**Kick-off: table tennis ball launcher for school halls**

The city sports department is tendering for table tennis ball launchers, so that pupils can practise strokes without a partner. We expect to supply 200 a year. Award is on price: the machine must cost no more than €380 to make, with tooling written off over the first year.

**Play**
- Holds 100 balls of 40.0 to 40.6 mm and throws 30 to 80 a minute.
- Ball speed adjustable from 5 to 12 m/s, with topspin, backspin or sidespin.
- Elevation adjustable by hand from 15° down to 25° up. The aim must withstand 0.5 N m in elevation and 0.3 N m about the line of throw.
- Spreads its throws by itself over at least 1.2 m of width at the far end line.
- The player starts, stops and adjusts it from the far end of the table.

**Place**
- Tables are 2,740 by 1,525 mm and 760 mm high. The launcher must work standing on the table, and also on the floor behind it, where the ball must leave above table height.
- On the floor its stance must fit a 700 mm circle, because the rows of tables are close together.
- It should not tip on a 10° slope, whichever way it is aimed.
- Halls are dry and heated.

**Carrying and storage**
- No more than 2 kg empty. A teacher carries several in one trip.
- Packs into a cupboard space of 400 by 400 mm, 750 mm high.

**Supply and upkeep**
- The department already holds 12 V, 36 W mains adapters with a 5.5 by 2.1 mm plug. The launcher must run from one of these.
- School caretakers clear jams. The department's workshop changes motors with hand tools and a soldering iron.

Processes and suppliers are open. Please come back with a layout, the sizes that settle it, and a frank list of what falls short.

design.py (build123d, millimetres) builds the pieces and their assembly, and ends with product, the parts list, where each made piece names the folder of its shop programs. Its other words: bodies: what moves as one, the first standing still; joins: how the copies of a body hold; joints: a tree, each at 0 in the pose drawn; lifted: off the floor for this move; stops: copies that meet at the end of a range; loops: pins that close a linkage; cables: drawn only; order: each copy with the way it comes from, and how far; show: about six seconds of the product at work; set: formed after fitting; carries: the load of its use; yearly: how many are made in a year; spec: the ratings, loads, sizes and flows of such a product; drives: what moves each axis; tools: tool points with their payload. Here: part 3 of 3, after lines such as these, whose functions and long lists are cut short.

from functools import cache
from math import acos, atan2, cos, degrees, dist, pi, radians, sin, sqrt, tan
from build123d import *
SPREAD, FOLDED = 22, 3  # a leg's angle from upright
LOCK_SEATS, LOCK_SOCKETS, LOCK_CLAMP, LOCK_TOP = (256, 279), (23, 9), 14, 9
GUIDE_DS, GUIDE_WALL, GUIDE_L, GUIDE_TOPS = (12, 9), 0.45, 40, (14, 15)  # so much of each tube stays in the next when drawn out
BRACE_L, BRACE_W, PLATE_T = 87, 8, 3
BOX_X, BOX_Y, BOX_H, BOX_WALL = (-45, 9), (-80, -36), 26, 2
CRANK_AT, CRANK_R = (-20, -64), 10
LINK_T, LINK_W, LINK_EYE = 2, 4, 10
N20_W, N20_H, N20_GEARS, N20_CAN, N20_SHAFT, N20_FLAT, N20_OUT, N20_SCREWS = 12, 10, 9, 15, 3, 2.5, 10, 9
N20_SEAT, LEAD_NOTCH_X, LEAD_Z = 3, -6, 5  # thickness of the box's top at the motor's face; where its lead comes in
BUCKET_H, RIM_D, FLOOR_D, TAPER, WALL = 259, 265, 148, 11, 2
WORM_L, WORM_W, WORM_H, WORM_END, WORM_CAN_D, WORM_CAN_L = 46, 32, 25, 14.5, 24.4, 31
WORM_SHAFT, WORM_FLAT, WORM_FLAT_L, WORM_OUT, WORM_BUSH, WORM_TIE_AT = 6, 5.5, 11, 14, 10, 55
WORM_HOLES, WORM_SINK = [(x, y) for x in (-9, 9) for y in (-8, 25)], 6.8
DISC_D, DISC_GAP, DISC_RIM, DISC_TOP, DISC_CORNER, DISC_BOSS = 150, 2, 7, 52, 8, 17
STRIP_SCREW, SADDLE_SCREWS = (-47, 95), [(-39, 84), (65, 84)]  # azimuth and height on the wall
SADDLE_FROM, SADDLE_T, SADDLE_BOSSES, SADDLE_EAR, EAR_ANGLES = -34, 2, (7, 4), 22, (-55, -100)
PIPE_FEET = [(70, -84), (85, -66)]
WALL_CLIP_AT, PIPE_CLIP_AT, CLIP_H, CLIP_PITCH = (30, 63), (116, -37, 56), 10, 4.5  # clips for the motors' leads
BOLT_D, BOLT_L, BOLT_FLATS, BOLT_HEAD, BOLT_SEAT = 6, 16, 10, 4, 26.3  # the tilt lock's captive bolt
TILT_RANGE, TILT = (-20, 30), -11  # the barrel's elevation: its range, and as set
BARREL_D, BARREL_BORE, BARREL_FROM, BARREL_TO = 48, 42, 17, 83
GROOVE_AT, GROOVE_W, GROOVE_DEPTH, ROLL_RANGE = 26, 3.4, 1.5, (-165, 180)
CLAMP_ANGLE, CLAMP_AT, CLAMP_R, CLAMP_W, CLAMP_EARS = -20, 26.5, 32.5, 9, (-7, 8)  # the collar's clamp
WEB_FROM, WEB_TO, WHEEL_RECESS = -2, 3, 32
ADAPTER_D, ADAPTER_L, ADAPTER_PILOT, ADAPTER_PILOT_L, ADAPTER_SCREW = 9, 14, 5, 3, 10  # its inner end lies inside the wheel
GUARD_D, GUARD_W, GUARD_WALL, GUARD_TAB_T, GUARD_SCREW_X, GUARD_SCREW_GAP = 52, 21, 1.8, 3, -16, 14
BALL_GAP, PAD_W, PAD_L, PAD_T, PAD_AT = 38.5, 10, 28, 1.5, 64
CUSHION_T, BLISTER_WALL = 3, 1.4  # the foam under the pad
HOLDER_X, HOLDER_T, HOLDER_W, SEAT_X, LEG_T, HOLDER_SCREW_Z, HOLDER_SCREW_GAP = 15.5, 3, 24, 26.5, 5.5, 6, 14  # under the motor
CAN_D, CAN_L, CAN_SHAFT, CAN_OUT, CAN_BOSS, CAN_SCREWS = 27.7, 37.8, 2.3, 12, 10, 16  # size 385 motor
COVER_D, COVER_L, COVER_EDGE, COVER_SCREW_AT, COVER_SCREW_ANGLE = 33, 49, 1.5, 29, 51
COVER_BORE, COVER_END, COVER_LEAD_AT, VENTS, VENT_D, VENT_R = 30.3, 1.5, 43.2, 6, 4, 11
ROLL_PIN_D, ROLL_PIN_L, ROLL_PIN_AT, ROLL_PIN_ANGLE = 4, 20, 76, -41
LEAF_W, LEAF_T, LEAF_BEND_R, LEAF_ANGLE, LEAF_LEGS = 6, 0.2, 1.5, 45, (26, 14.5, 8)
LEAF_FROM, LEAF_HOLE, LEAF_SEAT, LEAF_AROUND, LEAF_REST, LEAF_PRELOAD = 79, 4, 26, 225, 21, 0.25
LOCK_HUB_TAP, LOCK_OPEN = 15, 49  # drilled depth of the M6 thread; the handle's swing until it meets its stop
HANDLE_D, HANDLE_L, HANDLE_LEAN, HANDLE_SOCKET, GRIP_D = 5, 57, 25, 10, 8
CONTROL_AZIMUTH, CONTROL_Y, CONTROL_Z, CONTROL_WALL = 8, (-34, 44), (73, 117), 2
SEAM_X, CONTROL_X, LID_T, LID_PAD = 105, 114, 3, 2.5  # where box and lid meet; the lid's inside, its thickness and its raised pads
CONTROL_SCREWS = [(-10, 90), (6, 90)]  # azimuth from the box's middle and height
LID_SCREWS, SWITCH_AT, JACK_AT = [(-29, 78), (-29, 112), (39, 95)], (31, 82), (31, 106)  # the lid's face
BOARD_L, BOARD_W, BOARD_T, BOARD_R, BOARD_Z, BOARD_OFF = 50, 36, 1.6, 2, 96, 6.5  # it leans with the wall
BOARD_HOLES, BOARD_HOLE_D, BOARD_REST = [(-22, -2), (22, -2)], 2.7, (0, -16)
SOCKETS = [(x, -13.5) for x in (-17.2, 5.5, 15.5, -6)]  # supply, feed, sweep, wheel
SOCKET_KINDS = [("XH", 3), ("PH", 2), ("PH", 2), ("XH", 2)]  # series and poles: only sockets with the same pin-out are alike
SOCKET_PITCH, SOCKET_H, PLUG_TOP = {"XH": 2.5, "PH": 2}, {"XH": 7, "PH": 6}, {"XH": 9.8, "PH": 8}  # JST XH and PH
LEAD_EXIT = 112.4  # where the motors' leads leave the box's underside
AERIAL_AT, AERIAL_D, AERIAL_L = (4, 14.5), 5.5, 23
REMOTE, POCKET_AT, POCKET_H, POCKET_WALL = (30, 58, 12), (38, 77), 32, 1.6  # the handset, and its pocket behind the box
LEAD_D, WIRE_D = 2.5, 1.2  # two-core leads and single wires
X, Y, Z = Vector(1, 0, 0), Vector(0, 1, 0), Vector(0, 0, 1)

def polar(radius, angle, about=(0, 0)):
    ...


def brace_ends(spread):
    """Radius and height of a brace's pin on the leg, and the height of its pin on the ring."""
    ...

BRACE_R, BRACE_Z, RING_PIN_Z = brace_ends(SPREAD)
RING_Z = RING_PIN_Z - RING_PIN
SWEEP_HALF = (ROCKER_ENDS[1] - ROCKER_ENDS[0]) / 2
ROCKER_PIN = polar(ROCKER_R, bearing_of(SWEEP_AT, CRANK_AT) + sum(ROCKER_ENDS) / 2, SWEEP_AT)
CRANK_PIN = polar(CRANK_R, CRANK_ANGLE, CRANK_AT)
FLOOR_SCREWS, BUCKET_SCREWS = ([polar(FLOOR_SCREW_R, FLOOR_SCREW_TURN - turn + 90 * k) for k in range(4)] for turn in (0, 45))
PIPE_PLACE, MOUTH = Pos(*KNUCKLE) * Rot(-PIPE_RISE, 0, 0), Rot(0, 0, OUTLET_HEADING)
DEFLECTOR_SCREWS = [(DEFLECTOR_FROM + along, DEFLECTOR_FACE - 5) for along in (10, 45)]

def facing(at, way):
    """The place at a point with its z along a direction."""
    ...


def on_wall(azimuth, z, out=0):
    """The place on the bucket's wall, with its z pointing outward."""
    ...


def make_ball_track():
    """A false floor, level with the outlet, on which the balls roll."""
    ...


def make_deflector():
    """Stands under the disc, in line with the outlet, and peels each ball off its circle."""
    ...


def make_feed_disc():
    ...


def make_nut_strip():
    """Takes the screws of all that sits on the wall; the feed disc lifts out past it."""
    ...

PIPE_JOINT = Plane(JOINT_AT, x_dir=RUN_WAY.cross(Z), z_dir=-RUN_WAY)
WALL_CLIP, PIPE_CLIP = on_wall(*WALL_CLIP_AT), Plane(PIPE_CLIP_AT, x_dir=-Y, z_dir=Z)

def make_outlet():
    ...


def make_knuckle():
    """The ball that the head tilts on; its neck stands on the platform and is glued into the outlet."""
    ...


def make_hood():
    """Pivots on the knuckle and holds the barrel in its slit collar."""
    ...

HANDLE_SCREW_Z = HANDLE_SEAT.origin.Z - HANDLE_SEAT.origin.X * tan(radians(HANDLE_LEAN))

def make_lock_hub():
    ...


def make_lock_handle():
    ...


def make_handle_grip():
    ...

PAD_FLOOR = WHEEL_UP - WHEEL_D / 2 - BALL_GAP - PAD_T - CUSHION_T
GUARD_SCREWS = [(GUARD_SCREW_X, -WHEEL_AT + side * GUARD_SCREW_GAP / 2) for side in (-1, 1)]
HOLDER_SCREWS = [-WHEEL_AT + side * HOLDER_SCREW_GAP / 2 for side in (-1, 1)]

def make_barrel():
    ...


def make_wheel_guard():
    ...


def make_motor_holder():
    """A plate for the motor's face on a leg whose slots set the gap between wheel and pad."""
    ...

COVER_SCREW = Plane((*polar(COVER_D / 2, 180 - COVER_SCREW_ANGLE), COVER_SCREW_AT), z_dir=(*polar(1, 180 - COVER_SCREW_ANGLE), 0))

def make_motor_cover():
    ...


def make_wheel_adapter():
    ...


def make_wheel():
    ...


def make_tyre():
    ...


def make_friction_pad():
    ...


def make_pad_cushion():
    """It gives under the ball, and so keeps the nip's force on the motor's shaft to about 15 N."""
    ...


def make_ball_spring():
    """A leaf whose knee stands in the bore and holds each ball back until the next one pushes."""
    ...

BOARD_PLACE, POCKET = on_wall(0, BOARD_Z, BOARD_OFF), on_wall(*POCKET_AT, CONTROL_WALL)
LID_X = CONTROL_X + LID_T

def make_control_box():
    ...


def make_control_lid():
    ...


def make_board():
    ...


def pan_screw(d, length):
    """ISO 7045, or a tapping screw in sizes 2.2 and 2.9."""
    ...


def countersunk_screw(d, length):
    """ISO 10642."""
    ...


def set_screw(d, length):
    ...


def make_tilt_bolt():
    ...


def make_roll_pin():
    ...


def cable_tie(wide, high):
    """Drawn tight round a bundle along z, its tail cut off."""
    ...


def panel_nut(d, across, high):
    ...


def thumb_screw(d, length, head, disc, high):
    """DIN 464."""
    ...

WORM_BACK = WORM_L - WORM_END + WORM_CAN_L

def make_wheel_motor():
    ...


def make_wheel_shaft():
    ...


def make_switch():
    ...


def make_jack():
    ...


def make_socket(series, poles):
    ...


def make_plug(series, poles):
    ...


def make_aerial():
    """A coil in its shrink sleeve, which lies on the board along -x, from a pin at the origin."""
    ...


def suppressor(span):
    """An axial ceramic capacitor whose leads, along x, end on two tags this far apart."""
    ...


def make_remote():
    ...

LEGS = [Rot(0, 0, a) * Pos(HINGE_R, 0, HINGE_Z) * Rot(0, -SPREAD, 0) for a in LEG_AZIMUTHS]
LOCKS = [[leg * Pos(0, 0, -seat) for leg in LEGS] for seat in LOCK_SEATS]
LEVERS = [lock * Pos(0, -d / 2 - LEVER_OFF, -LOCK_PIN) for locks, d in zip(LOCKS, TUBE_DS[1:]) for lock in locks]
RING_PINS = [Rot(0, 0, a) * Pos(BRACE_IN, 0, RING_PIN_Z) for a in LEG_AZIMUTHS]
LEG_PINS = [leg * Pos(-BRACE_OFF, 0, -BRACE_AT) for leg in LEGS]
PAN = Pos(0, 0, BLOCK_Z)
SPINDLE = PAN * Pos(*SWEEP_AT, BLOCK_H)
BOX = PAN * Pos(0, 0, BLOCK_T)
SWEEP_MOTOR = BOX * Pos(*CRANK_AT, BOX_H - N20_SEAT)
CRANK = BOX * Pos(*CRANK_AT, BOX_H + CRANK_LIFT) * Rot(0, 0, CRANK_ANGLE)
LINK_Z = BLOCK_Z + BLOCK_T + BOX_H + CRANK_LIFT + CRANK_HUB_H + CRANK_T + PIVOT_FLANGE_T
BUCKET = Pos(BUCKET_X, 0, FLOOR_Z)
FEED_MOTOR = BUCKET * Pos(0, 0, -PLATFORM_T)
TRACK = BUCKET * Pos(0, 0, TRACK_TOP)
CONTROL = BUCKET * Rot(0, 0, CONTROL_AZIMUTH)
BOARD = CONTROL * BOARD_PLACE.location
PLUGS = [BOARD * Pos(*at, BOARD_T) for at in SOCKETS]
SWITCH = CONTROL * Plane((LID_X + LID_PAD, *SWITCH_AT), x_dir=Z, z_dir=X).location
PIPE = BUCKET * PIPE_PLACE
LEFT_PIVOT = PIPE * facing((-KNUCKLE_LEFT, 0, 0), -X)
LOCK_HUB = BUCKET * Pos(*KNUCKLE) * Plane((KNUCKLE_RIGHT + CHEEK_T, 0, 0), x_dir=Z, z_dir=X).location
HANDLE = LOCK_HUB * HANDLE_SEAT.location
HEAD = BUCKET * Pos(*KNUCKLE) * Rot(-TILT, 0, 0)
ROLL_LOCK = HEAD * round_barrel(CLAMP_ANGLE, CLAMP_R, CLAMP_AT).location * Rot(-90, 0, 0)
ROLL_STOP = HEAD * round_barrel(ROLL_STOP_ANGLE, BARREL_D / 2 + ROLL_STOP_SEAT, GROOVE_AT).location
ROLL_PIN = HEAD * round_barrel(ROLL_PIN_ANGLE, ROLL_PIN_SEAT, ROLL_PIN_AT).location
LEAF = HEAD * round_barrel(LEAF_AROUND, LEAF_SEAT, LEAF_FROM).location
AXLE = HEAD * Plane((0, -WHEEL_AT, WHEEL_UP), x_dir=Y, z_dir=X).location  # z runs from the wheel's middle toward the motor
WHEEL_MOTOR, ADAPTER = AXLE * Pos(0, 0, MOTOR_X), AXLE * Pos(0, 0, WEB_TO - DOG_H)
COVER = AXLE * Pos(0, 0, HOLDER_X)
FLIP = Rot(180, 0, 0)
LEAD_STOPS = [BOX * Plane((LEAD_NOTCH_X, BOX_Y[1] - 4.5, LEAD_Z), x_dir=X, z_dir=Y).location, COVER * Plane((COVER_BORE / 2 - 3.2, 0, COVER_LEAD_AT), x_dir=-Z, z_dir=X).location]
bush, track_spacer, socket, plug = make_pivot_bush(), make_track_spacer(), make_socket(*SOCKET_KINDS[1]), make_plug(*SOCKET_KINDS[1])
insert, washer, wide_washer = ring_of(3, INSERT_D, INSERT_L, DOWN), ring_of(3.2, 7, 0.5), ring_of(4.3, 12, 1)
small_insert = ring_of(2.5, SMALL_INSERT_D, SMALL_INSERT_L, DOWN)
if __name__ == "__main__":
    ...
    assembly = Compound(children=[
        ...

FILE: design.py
        *[BUCKET * Pos(*at, WALL) * wide_washer for at in BUCKET_SCREWS],  # Bucket washer
        *[BUCKET * Pos(*at, WALL + 1) * pan_screw(4, 8) for at in BUCKET_SCREWS],  # Bucket screw
        *[BUCKET * Pos(*at) * track_spacer for at in FLOOR_SCREWS],  # Track spacer
        TRACK * make_ball_track(),  # Ball track-1
        TRACK * MOUTH * make_deflector(),  # Deflector-1
        *[TRACK * Pos(*at) * countersunk_screw(4, 12) for at in FLOOR_SCREWS],  # Floor screw
        BUCKET * make_feed_disc(),  # Feed disc-1
        BUCKET * Pos(0, 0, DISC_TOP) * wide_washer,  # Disc washer-1
        BUCKET * Pos(0, 0, DISC_TOP + 1) * pan_screw(4, 35),  # Disc screw-1
        BUCKET * make_nut_strip(),  # Nut strip-1
        BUCKET * on_wall(*STRIP_SCREW).location * pan_screw(2.9, 9.5),  # Short tapping screw-3
        *[TRACK * MOUTH * Pos(*at, -PLATE_T) * FLIP * pan_screw(2.9, 9.5) for at in DEFLECTOR_SCREWS],  # Short tapping screw
        BUCKET * make_outlet(),  # Outlet-1
        BUCKET * make_knuckle(),  # Knuckle-1
        BUCKET * on_wall(*SADDLE_SCREWS[0], SADDLE_BOSSES[0]).location * pan_screw(2.9, 16),  # Saddle screw-1
        BUCKET * on_wall(*SADDLE_SCREWS[1], SADDLE_BOSSES[1]).location * pan_screw(2.9, 13),  # Tapping screw-1
        *[FEED_MOTOR * Pos(*at) * FLIP * pan_screw(2.9, 13) for at in PIPE_FEET],  # Tapping screw
        CONTROL * make_control_box(),  # Control box-1
        *[CONTROL * on_wall(*hole, CONTROL_WALL + 1).location * pan_screw(2.9, 13) for hole in CONTROL_SCREWS],  # Tapping screw
        BOARD * make_board(),  # Board-1
        *[BOARD * Pos(*at) * small_insert for at in BOARD_HOLES],  # Board insert
        *[BOARD * Pos(*at, BOARD_T) * pan_screw(2.5, 6) for at in BOARD_HOLES],  # Board screw
        PLUGS[0] * make_socket(*SOCKET_KINDS[0]),  # Supply socket-1
        PLUGS[0] * make_plug(*SOCKET_KINDS[0]),  # Supply plug-1
        *[place * socket for place in PLUGS[1:3]],  # Socket
        *[place * plug for place in PLUGS[1:3]],  # Plug
        PLUGS[3] * make_socket(*SOCKET_KINDS[3]),  # Wheel socket-1
        PLUGS[3] * make_plug(*SOCKET_KINDS[3]),  # Wheel plug-1
        BOARD * Pos(*AERIAL_AT, BOARD_T) * make_aerial(),  # Aerial-1
        CONTROL * POCKET.location * make_remote(),  # Remote-1
        CONTROL * make_control_lid(),  # Control lid-1
        *[CONTROL * facing((SEAM_X + LID_T, *at), X) * pan_screw(2.2, 9.5) for at in LID_SCREWS],  # Cover screw
        SWITCH * make_switch(),  # Main switch-1
        SWITCH * panel_nut(6, 8, 1.6),  # Switch nut-1
        CONTROL * facing((LID_X, *JACK_AT), X) * make_jack(),  # Supply jack-1
        CONTROL * Plane((CONTROL_X, *JACK_AT), x_dir=Y, z_dir=-X).location * panel_nut(8, 13, 4),  # Jack nut-1
        HEAD * make_hood(),  # Hood-1
        LEFT_PIVOT * insert,  # Insert-1
        PIPE * Plane((BOLT_SEAT, 0, 0), x_dir=Y, z_dir=-X).location * make_tilt_bolt(),  # Tilt bolt-1
        LOCK_HUB * make_lock_hub(),  # Tilt lock hub-1
        HANDLE * make_lock_handle(),  # Tilt lock handle-1
        LOCK_HUB * facing((0, HANDLE_D / 2 + 5, HANDLE_SCREW_Z), Y) * set_screw(3, 5),  # Handle set screw-1
        HANDLE * Pos(0, 0, HANDLE_L) * make_handle_grip(),  # Handle grip-1
        ROLL_LOCK * Pos(0, 0, CLAMP_EARS[0]) * FLIP * insert,  # Insert-2
        ROLL_LOCK * Pos(0, 0, CLAMP_EARS[1]) * thumb_screw(3, 16, 12, 2.5, 7.5),  # Roll lock-1
        HEAD * make_barrel(),  # Barrel-1
        ROLL_PIN * make_roll_pin(),  # Roll pin-1
        HEAD * Pos(0, -PAD_AT, PAD_FLOOR) * make_pad_cushion(),  # Pad cushion-1
        HEAD * Pos(0, -PAD_AT, PAD_FLOOR + CUSHION_T) * make_friction_pad(),  # Friction pad-1
        LEAF * make_ball_spring(),  # Ball spring-1
        LEAF * Pos(LEAF_HOLE, 0, LEAF_T) * pan_screw(2.2, 4.5),  # Spring screw-1
        *[HEAD * facing((SEAT_X, y, HOLDER_SCREW_Z), X) * insert for y in HOLDER_SCREWS],  # Insert
        ROLL_STOP * insert,  # Insert-5
        ROLL_STOP * pan_screw(3, 8),  # Roll stop-1
        HEAD * make_motor_holder(),  # Motor holder-1
        *[HEAD * facing((SEAT_X + LEG_T, y, HOLDER_SCREW_Z), X) * washer for y in HOLDER_SCREWS],  # Washer M3
        *[HEAD * facing((SEAT_X + LEG_T + 0.5, y, HOLDER_SCREW_Z), X) * pan_screw(3, 10) for y in HOLDER_SCREWS],  # Holder screw
        WHEEL_MOTOR * FLIP * make_wheel_motor(),  # Wheel motor-1
        WHEEL_MOTOR * FLIP * make_wheel_shaft(),  # Wheel shaft-1
        *[AXLE * Pos(side * CAN_SCREWS / 2, 0, HOLDER_X) * FLIP * pan_screw(2.5, 6) for side in (-1, 1)],  # Wheel motor screw
        COVER * make_motor_cover(),  # Motor cover-1
        COVER * COVER_SCREW.location * small_insert,  # Cover insert-1
        COVER * COVER_SCREW.location * Pos(0, 0, 3 - (COVER_D - CAN_D) / 2) * set_screw(2.5, 3),  # Cover set screw-1
        ADAPTER * make_wheel_adapter(),  # Wheel adapter-1
        ADAPTER * facing((0, CAN_SHAFT / 2 + 3, ADAPTER_SCREW), Y) * set_screw(3, 3),  # Adapter set screw-1
        AXLE * make_wheel(),  # Wheel-1
        AXLE * make_tyre(),  # Tyre-1
        AXLE * Pos(0, 0, WEB_FROM) * FLIP * washer,  # Washer M3-6
        AXLE * Pos(0, 0, WEB_FROM - 0.5) * FLIP * pan_screw(3, 8),  # Wheel screw-1
        HEAD * make_wheel_guard(),  # Wheel guard-1
        *[HEAD * Pos(*at, BARREL_D / 2 + 0.2 + GUARD_TAB_T) * pan_screw(2.2, 9.5) for at in GUARD_SCREWS],  # Cover screw
        *[place * cable_tie(LEAD_D, LEAD_D) for place in LEAD_STOPS],  # Lead stop
        FEED_MOTOR * Plane((0, WORM_TIE_AT, -WORM_H / 2), x_dir=X, z_dir=-Y).location * cable_tie(WORM_CAN_D + 2 * LEAD_D, WORM_CAN_D),  # Motor tie-1
        SWEEP_MOTOR * Pos(0, 0, -N20_GEARS - N20_CAN - 2.3) * suppressor(7.6),  # Sweep suppressor-1
        FEED_MOTOR * Pos(0, WORM_BACK + 4, -WORM_H / 2) * suppressor(15.5),  # Feed suppressor-1
        WHEEL_MOTOR * Pos(-0.8, 0, CAN_L + 4) * Rot(0, 0, 90) * suppressor(17.6),  # Wheel suppressor-1
    ])


# ======== Product ========


def point(place, *at):
    return [round(v, 3) for v in (place * Pos(*at or (0, 0, 0))).position]


def way(place, direction):
    return [round(v, 5) for v in (place * Pos(direction)).position - place.position]


def copies(name, *numbers):
    return [f"{name}-{n}" for n in numbers]


def made(name, material, finish, **more):
    return name, {"folder": name.lower().replace(" ", "_"), "material": material, "finish": finish, **more}


def female(d, pitch, start, end):
    return {"male": False, "d": d, "pitch": pitch, "from": list(start), "to": list(end)}


def male(d, pitch, start, end):
    return {**female(d, pitch, start, end), "male": True}


def put(*names, come=None, travel=20, **more):
    return {"put": list(names), **({"from": list(come), "travel": travel} if come is not None else {}), **more}


def fit(name, place, travel=25):
    """A step that brings a copy in along the z of its place."""
    return put(name, come=way(place, Z), travel=travel)


def pivot(n):
    return [f"{name}-{n}" for name in ("Pivot bush", "Washer M3", "Pivot screw")]


def leg_steps(k):
    leg, n = LEGS[k], k + 1
    up, down, side, across = way(leg, Z), way(leg, -Z), way(leg, -Y), way(leg, X)
    return {"group": f"leg {n}", "steps": [
        put(f"Lower tube-{n}"), put(f"Lower guide-{n}", come=up, travel=45), put(f"Middle tube-{n}", come=up, travel=270),
        put(f"Lower lock-{n}", come=down, travel=50), put(f"Upper lock-{n}", come=up, travel=260), put(f"Middle guide-{n}", come=up, travel=45),
        put(f"Upper tube-{n}", come=up, travel=250), put(f"Leg cap-{n}", come=up, travel=35), put(f"Foot-{n}", come=down),
        put(*copies("Lock shoe", n, n + 3), come=side), put(*copies("Lock lever", n, n + 3), come=side), put(*copies("Lever rivet", n, n + 3), come=across)]}


def leg_fitting(k):
    leg, n = LEGS[k], k + 1
    return [leg_steps(k), put(f"@leg {n}", come=way(leg, -Z), travel=30), put(f"Hinge rivet-{n}", come=way(leg, Y), travel=25),
            put(f"Brace-{n}", come=-Z), put(*copies("Brace rivet", n, n + 3), come=way(leg, Y), travel=14)]


def leg_bodies(n):
    return {
        f"leg {n}": [f"{name}-{n}" for name in ("Leg cap", "Upper tube", "Upper lock", "Lock shoe", "Lever rivet", "Hinge rivet")] + [f"Brace rivet-{n + 3}"],
        f"middle section {n}": [f"{name}-{n}" for name in ("Middle tube", "Middle guide", "Lower lock")] + [f"Lock shoe-{n + 3}", f"Lever rivet-{n + 3}"],
        f"lower section {n}": [f"{name}-{n}" for name in ("Lower tube", "Lower guide", "Foot")],
        f"upper lever {n}": [f"Lock lever-{n}"], f"lower lever {n}": [f"Lock lever-{n + 3}"], f"brace {n}": [f"Brace-{n}"]}


def hinge(name, on, moves, place, axis, **more):
    return {"name": name, "type": "hinge", "on": on, "moves": moves, "at": point(place), "axis": way(place, axis), **more}


SLIDES = [seat - top - GUIDE_L for seat, top in zip(LOCK_SEATS, GUIDE_TOPS)]
RING_LIFT = round(brace_ends(FOLDED)[2] - RING_PIN_Z, 1)


def leg_joints(k):
    leg, n = LEGS[k], k + 1
    joints = [hinge(f"leg {n}", "tripod", f"leg {n}", leg, Y), hinge(f"brace {n}", "brace ring", f"brace {n}", RING_PINS[k], Y)]
    for level, (outer, inner, lever, tube) in enumerate(((f"leg {n}", f"middle section {n}", f"upper lever {n}", "Middle tube"), (f"middle section {n}", f"lower section {n}", f"lower lever {n}", "Lower tube"))):
        shoe = f"Lock shoe-{n + 3 * level}"
        joints += [hinge(lever, outer, lever, LEVERS[k + 3 * level], X, range=[0, 90], holds_by=[f"Lock lever-{n + 3 * level}", shoe]),
                   {**hinge(inner, outer, inner, LOCKS[level][k], -Z), "type": "slide", "range": [0, SLIDES[level]], "after": {lever: 90}, "holds_by": [shoe, f"{tube}-{n}"], "lifted": True}]
    return joints


NYLON, BLACK, GREY, ANODISED = "PA12", "#1e1e23 plastic", "#33333d plastic", "black anodised"
ALUMINIUM, SHEET, TUBE = "aluminium 6061-T6", "aluminium 5052-H32", "aluminium 6063-T6"
STEEL, BRASS = "free-cutting steel 11SMnPb30", "brass C360"
SWEEP_UNIT = "micro metal gear motor N20, 12 V, 30 rpm"
FEED_UNIT = "JGY-370 worm gear motor, 12 V, 30 rpm, 0.5 N m"
WHEEL_UNIT = "brushed DC motor RS-385, 12 V, 14000 rpm, 10 mN m"
LEG_NUMBERS = (1, 2, 3)
SOCKET_COPIES = ["Supply socket-1", *copies("Socket", 1, 2), "Wheel socket-1"]
PLUG_COPIES = ["Supply plug-1", *copies("Plug", 1, 2), "Wheel plug-1"]


def through(body, place, *stations):
    """A cable's points and directions on one body."""
    return [[body, point(place, *at), way(place, Vector(heading).normalized())] for at, heading in stations]


def pole_x(k, pole):
    """The last pole of a plug (1), or the one before it (-1); the supply plug's first stays empty."""
    series, poles = SOCKET_KINDS[k]
    return (poles - 2 + pole) * SOCKET_PITCH[series] / 2


def from_plug(k, pole):
    return through("hopper", PLUGS[k], ((pole_x(k, pole), -0.5, PLUG_TOP[SOCKET_KINDS[k][0]]), Z))


def out_of_box(k):
    """From where a motor's sheath begins, down through its slot."""
    return through("hopper", CONTROL, *(((LEAD_EXIT, SOCKETS[k][0], z), -Z) for z in (CONTROL_Z[0] + 2.5, CONTROL_Z[0] - 0.5)))

def lid_loop(pole, *ends):
    """A supply wire lies in a bight over the board, so that the lid can be held aside while its plug goes in."""
    x, y, z = CONTROL_X - 2, SOCKETS[0][0] + pole_x(0, pole), BOARD_Z - pole * SOCKET_PITCH["XH"] / 2
    return through("hopper", CONTROL, ((x, y, 83), Z), ((x, y, z), Z), ((x, -10, z + 6), Y), ((x, -2 - pole, z - 2), -Z), ((x, 6, z - 10), Y), *ends)


def in_clip(clip, offset=0):
    return through("hopper", BUCKET * clip.location, ((0, offset, CLIP_H), X))


def down_the_wall(*stations):
    """Stations by azimuth, height, distance off the wall, and degrees of descent."""
    places = [(on_wall(azimuth, z, out), descent) for azimuth, z, out, descent in stations]
    return through("hopper", BUCKET, *((place.origin, place.x_dir * cos(radians(descent)) - place.y_dir * sin(radians(descent))) for place, descent in places))


def lead(*stations):
    return {"d": LEAD_D, "finish": "black rubber", "through": [station for part in stations for station in part]}


def wire(colour, *stations):
    return {**lead(*stations), "d": WIRE_D, "finish": f"{colour} plastic"}


# The wheel motor's lead is coiled, to follow tilt and roll
COIL_AT, COIL_R, COIL_PITCH, COIL_TURNS = (130, -78, 65), 7.5, 7, 7
COIL = [((COIL_AT[0] + u, COIL_AT[1] - k * COIL_PITCH / 4, COIL_AT[2] + v), (v, -COIL_PITCH / (2 * pi), -u)) for k in range(4 * COIL_TURNS) for u, v in [polar(COIL_R, 90 - 90 * k)]]
POLES = ((-1, "red"), (1, "black"))
BESIDE_CAN, CAN_AXIS = (WORM_CAN_D + LEAD_D) / 2, -WORM_H / 2  # the motor tie holds a lead on each side of the feed motor
FEED_SPLIT = ((BESIDE_CAN, WORM_BACK - 1, CAN_AXIS), Y)  # where a lead's sheath ends
SWEEP_SPLIT = ((CRANK_AT[0] + 6, CRANK_AT[1] + 12, 4.5), (-1, -0.3, 0))
WHEEL_SPLIT = ((COVER_BORE / 2 - 6, 0, COVER_LEAD_AT), -X)

# Supply: a 12 V, 3 A adapter feeds the jack; its centre pin goes through the main switch, which cuts all motors, to socket 1, a resettable fuse and a guard against reversed poles.
# 12 V rail, 2.75 A at most: each motor's driver chops at the current which its shunt sets, and the controller reads each shunt.
# Feed motor, socket 2, a bridge, 0.6 A: at a jam it backs off 40 degrees and tries again, three times. Sweep motor, socket 3, a bridge, 0.15 A. Wheel motor, socket 4, a MOSFET, 2 A.
# The supply has a three-pole XH plug, the wheel a two-pole XH, and the two bridges, whose pin-outs agree, the smaller PH.
# The wheel's red core runs from pole 2, which is +12 V, to the motor's marked tag: seen from the shaft's end, it turns anticlockwise.
# A motor that stays at its limit for 2 s is switched off. The wheel starts before the feeder and stops after it, so that no ball stays in the nip.
# 3.3 V rail, 20 mA, from the board's regulator: controller, lamp, and the 433 MHz receiver, which pairs with a remote whose key is held at switching on.
CABLES = [
    wire("red", through("hopper", CONTROL, ((LID_X - 13, *JACK_AT), -X), ((98, SWITCH_AT[0], JACK_AT[1] - 6), (-0.2, 0, -1)), ((96.5, SWITCH_AT[0], SWITCH_AT[1] + 9), -Z)),
         through("hopper", SWITCH, ((4.5, 0, -18), Z))),
    wire("red", from_plug(0, 1), lid_loop(1, ((110, 18, 85), (-0.4, 1, 0)), ((104, 27, 83), (-0.5, 0.8, -0.2))), through("hopper", SWITCH, ((0, 0.4, -17), -Y))),
    wire("black", from_plug(0, -1), lid_loop(-1, ((109, 18, 97), (-0.3, 0.8, 0.7)), ((LID_X - 11.5, JACK_AT[0] - 3.2, JACK_AT[1] - 0.5), Y))),
    *(wire(colour, from_plug(k, side), out_of_box(k)[:1]) for k in (1, 2) for side, colour in POLES),
    *(wire(colour, from_plug(3, -side), out_of_box(3)[:1]) for side, colour in POLES),
    lead(out_of_box(1), through("hopper", CONTROL, ((109, 15, 62), (-0.5, 1, -0.3))), in_clip(WALL_CLIP, -CLIP_PITCH / 2), down_the_wall((58, 58, 5, 5), (75, 38, 3, 75), (75, 10, 3, 92)),
         through("hopper", FEED_MOTOR, ((25, 66, -4), (0.4, -0.9, -0.3)), ((30, 50, -10), -Y), ((22, 42, CAN_AXIS + 1), (-1, 0, -0.2)), ((BESIDE_CAN, WORM_TIE_AT - 3, CAN_AXIS), Y), FEED_SPLIT)),
    wire("black", through("hopper", FEED_MOTOR, FEED_SPLIT, ((8.3, WORM_BACK + 5, CAN_AXIS), -X))),
    wire("red", through("hopper", FEED_MOTOR, FEED_SPLIT, ((4, WORM_BACK + 13, CAN_AXIS), -X), ((-7.7, WORM_BACK + 7, CAN_AXIS), (-0.7, -0.7, 0)))),
    lead(out_of_box(2), through("hopper", CONTROL, ((108, 23, 65.5), (-0.6, 1, -0.2))), in_clip(WALL_CLIP, CLIP_PITCH / 2), down_the_wall((62, 62, 5, 5), (88, 38, 2.5, 55), (99, 8, 4, 80)),
         through("hopper", FEED_MOTOR, ((-BESIDE_CAN, WORM_TIE_AT + 3, CAN_AXIS), -Y), ((-BESIDE_CAN, WORM_TIE_AT - 3, CAN_AXIS), -Y), ((-33, 26, -15), (-0.5, -1, -0.1))),
         through("pan block", BOX, ((-24, -8, 15), (0.6, -0.7, -0.4)), ((LEAD_NOTCH_X, BOX_Y[1] + 3, LEAD_Z), -Y), ((LEAD_NOTCH_X, BOX_Y[1] - 7, LEAD_Z), -Y), SWEEP_SPLIT)),
    *(wire(colour, through("pan block", BOX, SWEEP_SPLIT, ((CRANK_AT[0] + 2 * side, CRANK_AT[1] + 7, 0), (0, -0.7, -0.7)), ((CRANK_AT[0] + 4 * side, CRANK_AT[1] + 0.9, -2.8), -Y))) for side, colour in POLES),
    lead(out_of_box(3), through("hopper", CONTROL, ((112, -15, 65), -Y)), in_clip(PIPE_CLIP), through("hopper", BUCKET, *COIL),
         through("barrel", COVER, ((COVER_D / 2 + 6, 0, COVER_LEAD_AT), -X), WHEEL_SPLIT)),
    *(wire(colour, through("barrel", COVER, (WHEEL_SPLIT[0], (-0.3, side, 0)), ((1.4, 9 * side, COVER_LEAD_AT), (-1, 0.4 * side, 0)))) for side, colour in POLES),
]

product = {
    "name": "Table tennis ball launcher on a tripod",
    "yearly": 200,
    "pieces": {
        **dict([
            *(made(name, NYLON, BLACK) for name in (
                "Tripod hub", "Column end", "Brace ring", "Leg cap", "Upper lock", "Lower lock", "Lock lever", "Box floor", "Deflector", "Feed disc",
                "Nut strip", "Outlet", "Knuckle", "Control box", "Control lid", "Hood", "Handle grip", "Barrel", "Motor holder")),
            *(made(name, NYLON, GREY) for name in ("Drive box", "Wheel guard", "Motor cover")),
            *(made(name, TUBE, ANODISED) for name in ("Column", "Upper tube", "Middle tube", "Lower tube")),
            *(made(name, SHEET, ANODISED) for name in ("Brace", "Platform")),
            *(made(name, ALUMINIUM, ANODISED) for name in ("Pan block", "Crank", "Tilt lock hub")),
            *(made(name, "brass C260", "brass") for name in ("Middle guide", "Lower guide")),
            made("Foot", "rubber NR", "black rubber"),
            made("Lock shoe", "TPU", "black rubber"),  # 90 Shore A
            made("Pad cushion", "foam", "black rubber"),  # closed cells, 100 kPa at 40 %
            *(made(name, "rubber NR", "#57504c rubber") for name in ("Tyre", "Friction pad")),
            *(made(name, BRASS, "brass") for name in ("Feed hub", "Wheel adapter", "Pivot bush")),
            *(made(name, "ABS", BLACK) for name in ("Ball track", "Track spacer", "Wheel")),
            made("Bucket", "PP", "#e0231a plastic"),
            made("Link", SHEET, "aluminium"),
            *(made(name, ALUMINIUM, "aluminium") for name in ("Bearing spacer", "Inner spacer")),
            *(made(name, STEEL, "blackened steel") for name in ("Pan post", "Spindle")),
            made("Tilt lock handle", "steel C45", "blackened steel"),
            made("Ball spring", "stainless spring steel 301", "blackened steel", flexible=True),
            made("Board", "FR4", "green"),
        ]),
        **{name: {"bought": size, "finish": "blackened steel"} for name, size in {
            "Short tapping screw": "TAPPING 2.9x9.5", "Tapping screw": "TAPPING 2.9x13", "Saddle screw": "TAPPING 2.9x16", "Box screw": "TAPPING 2.9x22",
            "Spring screw": "TAPPING 2.2x4.5", "Cover screw": "TAPPING 2.2x9.5", "Roll pin": f"ISO2338 {ROLL_PIN_D}x{ROLL_PIN_L}",
            "Wheel screw": "ISO7045 M3x8", "Roll stop": "ISO7045 M3x8", "Holder screw": "ISO7045 M3x10", "Pivot screw": "ISO7380 M3x8", "Washer M3": "ISO7089 M3", "Cover set screw": "ISO4026 M2.5x3",
            "Adapter set screw": "ISO4026 M3x3", "Handle set screw": "ISO4026 M3x5", "Crank set screw": "ISO4026 M3x5", "Hub set screw": "ISO4026 M4x5"}.items()},
        **{name: {"bought": size} for name, size in {
            "Bearing outer ring": "BEARING 688", "Bearing inner ring": "BEARING 688", "Spindle washer": "ISO7089 M4",
            "Spindle screw": "ISO7045 M4x8", "Bucket screw": "ISO7045 M4x8", "Floor screw": "ISO10642 M4x12", "Disc screw": "ISO7045 M4x35", "Sweep motor screw": "ISO7045 M1.6x3", "Wheel motor screw": "ISO7045 M2.5x6",
            "Feed motor screw": "ISO10642 M3x8", "Platform screw": "ISO7380 M5x12", "Tilt bolt": f"ISO4017 M{BOLT_D}x{BOLT_L}", "Insert": "INSERT M3x4", "Cover insert": "INSERT M2.5x2.5",
            "Board insert": "INSERT M2.5x2.5", "Board screw": "ISO7045 M2.5x6", "Supply jack": "JACK 5.5x2.1", "Jack nut": "ISO4035 M8x1"}.items()},
        **{name: {"bought": f"semi-tubular rivet {size}, oval head, steel", "material": "steel", "finish": finish, "grams": grams, "set": True} for name, size, finish, grams in (
            ("Hinge rivet", "4 x 20", "blackened steel", 2.1), ("Brace rivet", "2.5 x 10.5", "zinc steel", 0.45), ("Lever rivet", "2 x 15", "blackened steel", 0.38))},
        **{name: {"bought": f"large or penny washer ISO7093 {size} x 1, zinc steel", "material": "steel", "finish": "zinc steel", "grams": grams} for name, size, grams in (
            ("Disc washer", "M4, 12", 0.8), ("Bucket washer", "M4, 12", 0.8), ("Platform washer", "M5, 15", 1.2))},
        **{f"{motor} suppressor": {"bought": "axial ceramic capacitor 100 nF 50 V", "material": "copper", "finish": "#c8a040 plastic", "grams": 0.1} for motor in ("Sweep", "Feed", "Wheel")},
        "Aerial": {"bought": "433 MHz helical aerial in a shrink sleeve, 5.5 x 23", "material": "copper", "finish": "black plastic", "grams": 0.45},
        "Remote": {"bought": "433 MHz remote handset, EV1527 code, 8 keys, with its own cell", "material": "ABS", "finish": "black plastic", "grams": 20},  # start, stop, and faster and slower for each motor
        "Lead stop": {"bought": "nylon zip tie 2.5 x 100, drawn tight on a lead", "material": "PA6", "finish": "black plastic", "grams": 0.1},
        "Motor tie": {"bought": "nylon zip tie 2.5 x 160, drawn round a motor and two leads", "material": "PA6", "finish": "black plastic", "grams": 0.3},
        "Pan lock": {"bought": "knurled thumb screw M4 x 25, with collar, head 16 x 9.5", "material": "steel", "finish": "blackened steel", "grams": 10, "threads": [male(4, 0.7, (0, 0, 0), (0, 0, -25))]},
        "Roll lock": {"bought": "knurled thumb screw M3 x 16, with collar, head 12 x 7.5", "material": "steel", "finish": "blackened steel", "grams": 4, "threads": [male(3, 0.5, (0, 0, 0), (0, 0, -16))]},
        "Sweep motor": {"bought": SWEEP_UNIT, "material": "steel", "finish": "zinc steel", "grams": 8.5, "threads": [female(1.6, 0.35, (x, 0, 0), (x, 0, -1.5)) for x in (-N20_SCREWS / 2, N20_SCREWS / 2)]},
        "Sweep shaft": {"bought": SWEEP_UNIT, "material": "steel", "finish": "steel", "grams": 1.5},
        "Feed motor": {"bought": FEED_UNIT, "material": "zinc alloy", "finish": "zinc alloy", "grams": 147, "threads": [female(3, 0.5, (*at, 0), (*at, -5)) for at in WORM_HOLES]},
        "Feed shaft": {"bought": FEED_UNIT, "material": "steel", "finish": "steel", "grams": 8.6},
        "Wheel motor": {"bought": WHEEL_UNIT, "material": "steel", "finish": "zinc steel", "grams": 75, "threads": [female(2.5, 0.45, (x, 0, 0), (x, 0, -3)) for x in (-CAN_SCREWS / 2, CAN_SCREWS / 2)]},
        "Wheel shaft": {"bought": WHEEL_UNIT, "material": "steel", "finish": "steel", "grams": 0.5},
        "Main switch": {"bought": "miniature toggle switch MTS-101, on-off, 6 A 12 V DC", "material": "steel", "finish": "blackened steel", "grams": 4, "threads": [male(6, 0.75, (0, 0, -3), (0, 0, 5))]},
        "Switch nut": {"bought": "switch nut M6 x 0.75, 8 across flats", "material": "steel", "finish": "blackened steel", "grams": 0.3, "threads": [female(6, 0.75, (0, 0, 0), (0, 0, 1.6))]},
        **{name: {"bought": size, "material": "PA6", "finish": "white plastic", "grams": grams} for name, size, grams in (
            ("Supply socket", "JST XH board socket B3B-XH-A, 3 poles, 3 A", 0.4), ("Supply plug", "JST XH plug XHP-3, 3 poles, 3 A", 0.25),
            ("Wheel socket", "JST XH board socket B2B-XH-A, 2 poles, 3 A", 0.3), ("Wheel plug", "JST XH plug XHP-2, 2 poles, 3 A", 0.2),
            ("Socket", "JST PH board socket B2B-PH-K-S, 2 poles, 2 A", 0.15), ("Plug", "JST PH plug PHR-2, 2 poles, 2 A", 0.1))},
    },
    "bodies": {
        "tripod": ["Tripod hub-1", "Column-1", "Column end-1", "Pan post-1"],
        "brace ring": ["Brace ring-1", *copies("Brace rivet", 1, 2, 3)],
        **{name: members for n in LEG_NUMBERS for name, members in leg_bodies(n).items()},
        "pan block": ["Pan block-1", "Pan lock-1", *copies("Bearing outer ring", 1, 2), "Bearing spacer-1", "Drive box-1", "Box floor-1", *copies("Short tapping screw", 1, 2),
                      *copies("Box screw", 1, 2), "Sweep motor-1", *copies("Sweep motor screw", 1, 2), "Sweep suppressor-1", "Lead stop-1"],
        "crank": ["Sweep shaft-1", "Crank-1", "Crank set screw-1", *pivot(1)],
        "link": ["Link-1"],
        "hopper": ["Spindle-1", *copies("Bearing inner ring", 1, 2), "Inner spacer-1", "Spindle washer-1", "Spindle screw-1", "Platform-1", "Platform washer-1", "Platform screw-1", *pivot(2), *pivot(3),
                   "Feed motor-1", *copies("Feed motor screw", 1, 2, 3, 4), "Motor tie-1", "Feed suppressor-1", "Bucket-1",
                   *copies("Bucket washer", 1, 2, 3, 4), *copies("Bucket screw", 1, 2, 3, 4), "Ball track-1", "Deflector-1", *copies("Track spacer", 1, 2, 3, 4),
                   *copies("Floor screw", 1, 2, 3, 4), "Nut strip-1", *copies("Short tapping screw", 3, 4, 5), "Outlet-1", "Knuckle-1", "Saddle screw-1",
                   *copies("Tapping screw", 1, 2, 3, 4, 5), "Insert-1", "Tilt bolt-1", "Control box-1", "Control lid-1", "Board-1", *copies("Board insert", 1, 2), *copies("Board screw", 1, 2),
                   *SOCKET_COPIES, *PLUG_COPIES, "Aerial-1", "Remote-1", *copies("Cover screw", 1, 2, 3), "Main switch-1", "Switch nut-1", "Supply jack-1", "Jack nut-1"],
        "feed disc": ["Feed shaft-1", "Feed hub-1", "Hub set screw-1", "Feed disc-1", "Disc washer-1", "Disc screw-1"],
        "tilt lock": ["Tilt lock hub-1", "Tilt lock handle-1", "Handle set screw-1", "Handle grip-1"],
        "hood": ["Hood-1", *copies("Insert", 2, 5), "Roll lock-1", "Roll stop-1"],
        "barrel": ["Barrel-1", *copies("Insert", 3, 4), "Roll pin-1", "Pad cushion-1", "Friction pad-1", "Ball spring-1", "Spring screw-1", "Motor holder-1", *copies("Washer M3", 4, 5), *copies("Holder screw", 1, 2),
                   "Wheel motor-1", *copies("Wheel motor screw", 1, 2), "Motor cover-1", "Cover insert-1", "Cover set screw-1", "Lead stop-2", "Wheel suppressor-1", "Wheel guard-1", *copies("Cover screw", 4, 5)],
        "wheel": ["Wheel shaft-1", "Wheel adapter-1", "Adapter set screw-1", "Wheel-1", "Tyre-1", "Washer M3-6", "Wheel screw-1"],
    },
    # Glue is two-part epoxy; on rubber it is cyanoacrylate, and between ABS pieces solvent.
    # Set screws, pivot screws and the machine screws of spindle, platform and motors go in with threadlocker, which no join names
    # The wheel screw goes in dry, and has a nylon patch on its thread
    "joins": [
        *([name, "Column-1", "glue"] for name in ("Tripod hub-1", "Column end-1", "Pan post-1")),
        *([f"{a}-{n}", f"{b}-{n}", "glue"] for n in LEG_NUMBERS for a, b in (
            ("Leg cap", "Upper tube"), ("Upper lock", "Upper tube"), ("Lower lock", "Middle tube"), ("Middle guide", "Middle tube"), ("Lower guide", "Lower tube"))),
        *([f"Foot-{n}", f"Lower tube-{n}", "press"] for n in LEG_NUMBERS),
        # A light push fit with retaining compound; shoulder, spacers and spindle screw locate the rings
        *([f"Bearing {ring} ring-{n}", seat, "press"] for n in (1, 2) for ring, seat in (("outer", "Pan block-1"), ("inner", "Spindle-1"))),
        # The knurled inserts are melted in
        *([f"Insert-{n}", seat, "press"] for n, seat in enumerate(("Knuckle-1", "Hood-1", "Barrel-1", "Barrel-1", "Hood-1"), 1)), ["Cover insert-1", "Motor cover-1", "press"],
        *([f"Board insert-{n}", "Control box-1", "press"] for n in (1, 2)),
        *([f"Track spacer-{n}", "Ball track-1", "glue"] for n in (1, 2, 3, 4)),
        *([name, "Board-1", "solder"] for name in (*SOCKET_COPIES, "Aerial-1")),
        *([f"{motor} suppressor-1", f"{motor} motor-1", "solder"] for motor in ("Sweep", "Feed", "Wheel")),
        *([*pair, "press"] for pair in zip(PLUG_COPIES, SOCKET_COPIES)),  # held by their contacts and two small detents
        *([f"Lock shoe-{n + 3 * level}", f"{lock}-{n}", "press"] for n in LEG_NUMBERS for level, lock in enumerate(("Upper lock", "Lower lock"))),
        ["Knuckle-1", "Outlet-1", "glue"], ["Handle grip-1", "Tilt lock handle-1", "glue"], ["Roll pin-1", "Barrel-1", "glue"], ["Tyre-1", "Wheel-1", "glue"],
        ["Pad cushion-1", "Barrel-1", "glue"], ["Friction pad-1", "Pad cushion-1", "glue"], ["Remote-1", "Control box-1", "rests"],
        ["Tilt bolt-1", "Knuckle-1", "glue"],  # of its twelve positions in the pocket, the one in which the handle locks between 20 degrees short of plumb and 10 past it
        ["Motor tie-1", "Feed motor-1", "tie"],
    ],
    "joints": [
        {**hinge("fold", "tripod", "brace ring", Pos(0, 0, RING_Z), Z), "type": "slide", "range": [0, RING_LIFT], "lifted": True},
        *(joint for k in range(3) for joint in leg_joints(k)),
        hinge("pan", "tripod", "pan block", PAN, Z, holds_by=["Pan lock-1", "Pan post-1"]),  # the pan lock is eased first
        hinge("sweep crank", "pan block", "crank", CRANK, Z),
        hinge("link", "crank", "link", Pos(*CRANK_PIN, LINK_Z + LINK_T / 2), Z),
        hinge("sweep", "pan block", "hopper", SPINDLE, Z),
        hinge("feed", "hopper", "feed disc", BUCKET, -Z),
        {**hinge("tilt lock", "hopper", "tilt lock", LOCK_HUB, Z, range=[0, LOCK_OPEN]), "type": "screw", "pitch": 1},
        hinge("tilt", "hopper", "hood", HEAD, -X, range=[end - TILT for end in TILT_RANGE], after={"tilt lock": 40}, holds_by=["Tilt lock hub-1", "Hood-1"]),
        # The roll lock is eased first, and the land between the groove's ends takes 15 degrees of a full turn
        hinge("roll", "hood", "barrel", HEAD * Pos(0, -GROOVE_AT, 0), -Y, range=list(ROLL_RANGE), holds_by=["Hood-1", "Barrel-1"]),
        hinge("wheel", "barrel", "wheel", WHEEL_MOTOR, -Z),
    ],
    "loops": [
        {"between": ["link", "hopper"], "at": [*ROCKER_PIN, LINK_Z + LINK_T / 2], "axis": [0, 0, 1]},
        *({"between": [f"brace {n}", f"leg {n}"], "at": point(pin), "axis": way(pin, Y)} for n, pin in zip(LEG_NUMBERS, LEG_PINS)),
    ],
    "stops": [
        {"joint": "fold", "at": 0, "between": ["Brace ring-1", "Column end-1"]},
        {"joint": "fold", "at": RING_LIFT, "between": ["Leg cap-1", "Tripod hub-1"]},
        {"joint": "tilt lock", "at": LOCK_OPEN, "between": ["Tilt lock handle-1", "Outlet-1"]},
        *({"joint": "tilt", "at": end - TILT, "between": ["Hood-1", "Knuckle-1"]} for end in TILT_RANGE),
        *({"joint": "roll", "at": end, "between": ["Barrel-1", "Roll stop-1"]} for end in ROLL_RANGE),
    ],
    "drives": [  # each peak is what the motor gives at its current limit
        {"joint": "sweep crank", "by": ["Sweep motor-1", "Sweep shaft-1"], "rated": 0.06, "peak": 0.16, "speed": 180},
        {"joint": "feed", "by": ["Feed motor-1", "Feed shaft-1"], "rated": 0.5, "peak": 1, "speed": 180},
        {"joint": "wheel", "by": ["Wheel motor-1", "Wheel shaft-1"], "rated": 0.01, "peak": 0.016, "speed": 84000},
    ],
    "tools": [{"on": "Barrel-1", "at": point(HEAD, 0, -BARREL_TO, 0), "payload_kg": 0.0027}],
    "carries": [{"on": ["Ball track-1", "Feed disc-1"], "newtons": 3.5}],  # 130 balls
    "cables": CABLES,
    "order": [
        put("Tripod hub-1"), put("Column-1", come=-Z, travel=30), put("Brace ring-1", come=-Z), put("Column end-1", come=-Z), put("Pan post-1", come=Z, travel=35),
        *(step for k in range(3) for step in leg_fitting(k)),
        {"group": "sweep drive", "steps": [
            put("Pan block-1"), put("Bearing outer ring-1", "Bearing inner ring-1", come=Z, travel=25), put("Bearing spacer-1", come=Z), put("Inner spacer-1", come=Z),
            put("Bearing outer ring-2", "Bearing inner ring-2", come=Z), put("Spindle-1", come=Z, travel=25), put("Spindle washer-1", come=-Z), put("Spindle screw-1", come=-Z),
            {"group": "drive box", "steps": [
                put("Drive box-1"), put("Sweep motor-1", "Sweep shaft-1", come=-Z, travel=35), put("Sweep suppressor-1", come=-Z),
                put(*copies("Sweep motor screw", 1, 2), come=Z), put("Crank-1", come=Z),
                put("Crank set screw-1", come=way(CRANK, Y)), put("Lead stop-1", come=-Z), put("Box floor-1", come=-Z), put(*copies("Short tapping screw", 1, 2), come=-Z)]},
            put("@drive box", come=Z, travel=60), put(*copies("Box screw", 1, 2), come=-Z, travel=25)]},
        put("@sweep drive", come=Z), put("Pan lock-1", come=X, travel=25),
        {"group": "platform", "steps": [
            put("Platform-1"), put("Feed motor-1", "Feed shaft-1", come=-Z), put(*copies("Feed motor screw", 1, 2, 3, 4), come=Z), put("Feed hub-1", come=Z), put("Hub set screw-1", come=-Y),
            put("Feed suppressor-1", come=Y), put("Motor tie-1", in_place="tied")]},
        put("Pivot bush-1", come=Z), put("Link-1", come=Z), put("Washer M3-1", come=Z), put("Pivot screw-1", come=Z), put("Pivot bush-2", come=Z),
        put("@platform", come=Z, travel=30), put("Platform washer-1", come=Z), put("Platform screw-1", come=Z), put("Washer M3-2", come=-Z), put("Pivot screw-2", come=-Z),
        put("Bucket-1", come=Z, travel=35), put(*copies("Bucket washer", 1, 2, 3, 4), come=Z, travel=260), put(*copies("Bucket screw", 1, 2, 3, 4), come=Z, travel=265),
        {"group": "track", "steps": [
            put("Ball track-1"), put(*copies("Track spacer", 1, 2, 3, 4), come=-Z), put("Deflector-1", come=Z), put(*copies("Short tapping screw", 4, 5), come=-Z)]},
        put("@track", come=Z, travel=260), put(*copies("Floor screw", 1, 2, 3, 4), come=Z, travel=265),
        put("Nut strip-1", come=Z, travel=210), fit("Short tapping screw-3", on_wall(*STRIP_SCREW).location),
        {"group": "outlet", "steps": [
            put("Outlet-1"), fit("Knuckle-1", PIPE_JOINT.location), fit("Insert-1", LEFT_PIVOT),
            {"group": "hood", "steps": [put("Hood-1"), fit("Insert-2", ROLL_LOCK * FLIP), fit("Insert-5", ROLL_STOP), put("Pivot bush-3", come=X)]},
            put("@hood", come=way(HEAD, -Y), travel=30), fit("Washer M3-3", LEFT_PIVOT), fit("Pivot screw-3", LEFT_PIVOT),
            put("Tilt bolt-1", path=[[-31, 0, 0], [60 * v for v in way(HEAD, -Y)]]), fit("Tilt lock hub-1", LOCK_HUB), fit("Tilt lock handle-1", HANDLE),
            put("Handle set screw-1", come=way(LOCK_HUB, Y)), fit("Handle grip-1", HANDLE)]},
        put("@outlet", come=X, travel=60), put(*copies("Tapping screw", 2, 3), come=-Z),
        fit("Saddle screw-1", on_wall(*SADDLE_SCREWS[0]).location), fit("Tapping screw-1", on_wall(*SADDLE_SCREWS[1]).location),
        {"group": "control box", "steps": [put("Control box-1"), put(*copies("Board insert", 1, 2), come=way(BOARD, Z))]},
        put("@control box", come=way(CONTROL, X), travel=40), *(fit(name, CONTROL * on_wall(*hole).location, 40) for name, hole in zip(copies("Tapping screw", 4, 5), CONTROL_SCREWS)),
        {"group": "board", "steps": [put("Board-1"), put(*SOCKET_COPIES, "Aerial-1", come=way(BOARD, Z))]},
        put("@board", come=way(CONTROL, X)), put(*copies("Board screw", 1, 2), come=way(BOARD, Z)), put(*PLUG_COPIES, come=way(BOARD, Z), travel=8),
        {"group": "lid", "steps": [put("Control lid-1"), put("Main switch-1", come=way(CONTROL, -X), travel=30), fit("Switch nut-1", SWITCH), fit("Supply jack-1", SWITCH), put("Jack nut-1", come=way(CONTROL, -X))]},
        fit("@lid", SWITCH), put(*copies("Cover screw", 1, 2, 3), come=way(CONTROL, X), travel=25), put("Remote-1", come=way(CONTROL * POCKET.location, Y), travel=POCKET_H),
        put("Feed disc-1", come=Z, travel=250), put("Disc washer-1", come=Z, travel=210), put("Disc screw-1", come=Z, travel=250),
        {"group": "head", "steps": [
            put("Barrel-1"), put(*copies("Insert", 3, 4), come=X), fit("Roll pin-1", ROLL_PIN),
            *(put(name, path=[[8 * v for v in way(HEAD, Z)], [40 * v for v in way(HEAD, -Y)]]) for name in ("Pad cushion-1", "Friction pad-1")), fit("Ball spring-1", LEAF), fit("Spring screw-1", LEAF),
            {"group": "wheel drive", "steps": [
                put("Motor holder-1"), put("Wheel motor-1", "Wheel shaft-1", come=X), put("Wheel suppressor-1", come=X),
                put(*copies("Wheel motor screw", 1, 2), come=-X), put("Wheel adapter-1", come=-X),
                put("Adapter set screw-1", come=way(AXLE, Y)), {"group": "wheel", "steps": [put("Wheel-1"), put("Tyre-1", come=-X)]}, put("@wheel", come=-X),
                put("Washer M3-6", come=-X), put("Wheel screw-1", come=-X),
                {"group": "motor cover", "steps": [put("Motor cover-1"), fit("Cover insert-1", COVER * COVER_SCREW.location), put("Lead stop-2", path=[[3 * v for v in way(COVER, -X)], [-45, 0, 0]])]},
                put("@motor cover", come=X, travel=50), fit("Cover set screw-1", COVER * COVER_SCREW.location)]},
            fit("@wheel drive", HEAD, 30), put(*copies("Washer M3", 4, 5), come=X), put(*copies("Holder screw", 1, 2), come=X),
            put("Wheel guard-1", come=-X, travel=35), put(*copies("Cover screw", 4, 5), come=way(HEAD, Z))]},
        put("@head", come=way(HEAD, -Y)), fit("Roll stop-1", ROLL_STOP), fit("Roll lock-1", ROLL_LOCK, 17),
    ],
    "show": [
        {"move": {"tilt lock": 40}, "seconds": 0.4},
        {"move": {"tilt": 28}, "seconds": 0.8},
        {"move": {"tilt lock": 0}, "seconds": 0.4},
        {"move": {"sweep crank": 360, "feed": 360, "wheel": 3600}, "seconds": 2, "steady": True},
        {"move": {"roll": 90}, "seconds": 0.8},
        {"move": {"sweep crank": 720, "feed": 720, "wheel": 7200}, "seconds": 2, "steady": True},
    ],
    # It needs a table or a level floor: with its head to one side it tips on a slope of 5 degrees at the worst pan, or of 8 with the legs drawn out.
    "spec": {"grams": 1600, "volts": 12, "watts": 36, "work": [{"drive": "sweep crank", "by": "motor", "out": "sweep", "travel": round(2 * SWEEP_HALF)}],
             "loads": [{"joint": "tilt", "newton_metres": 0.5}, {"joint": "roll", "newton_metres": 0.3}]},
}
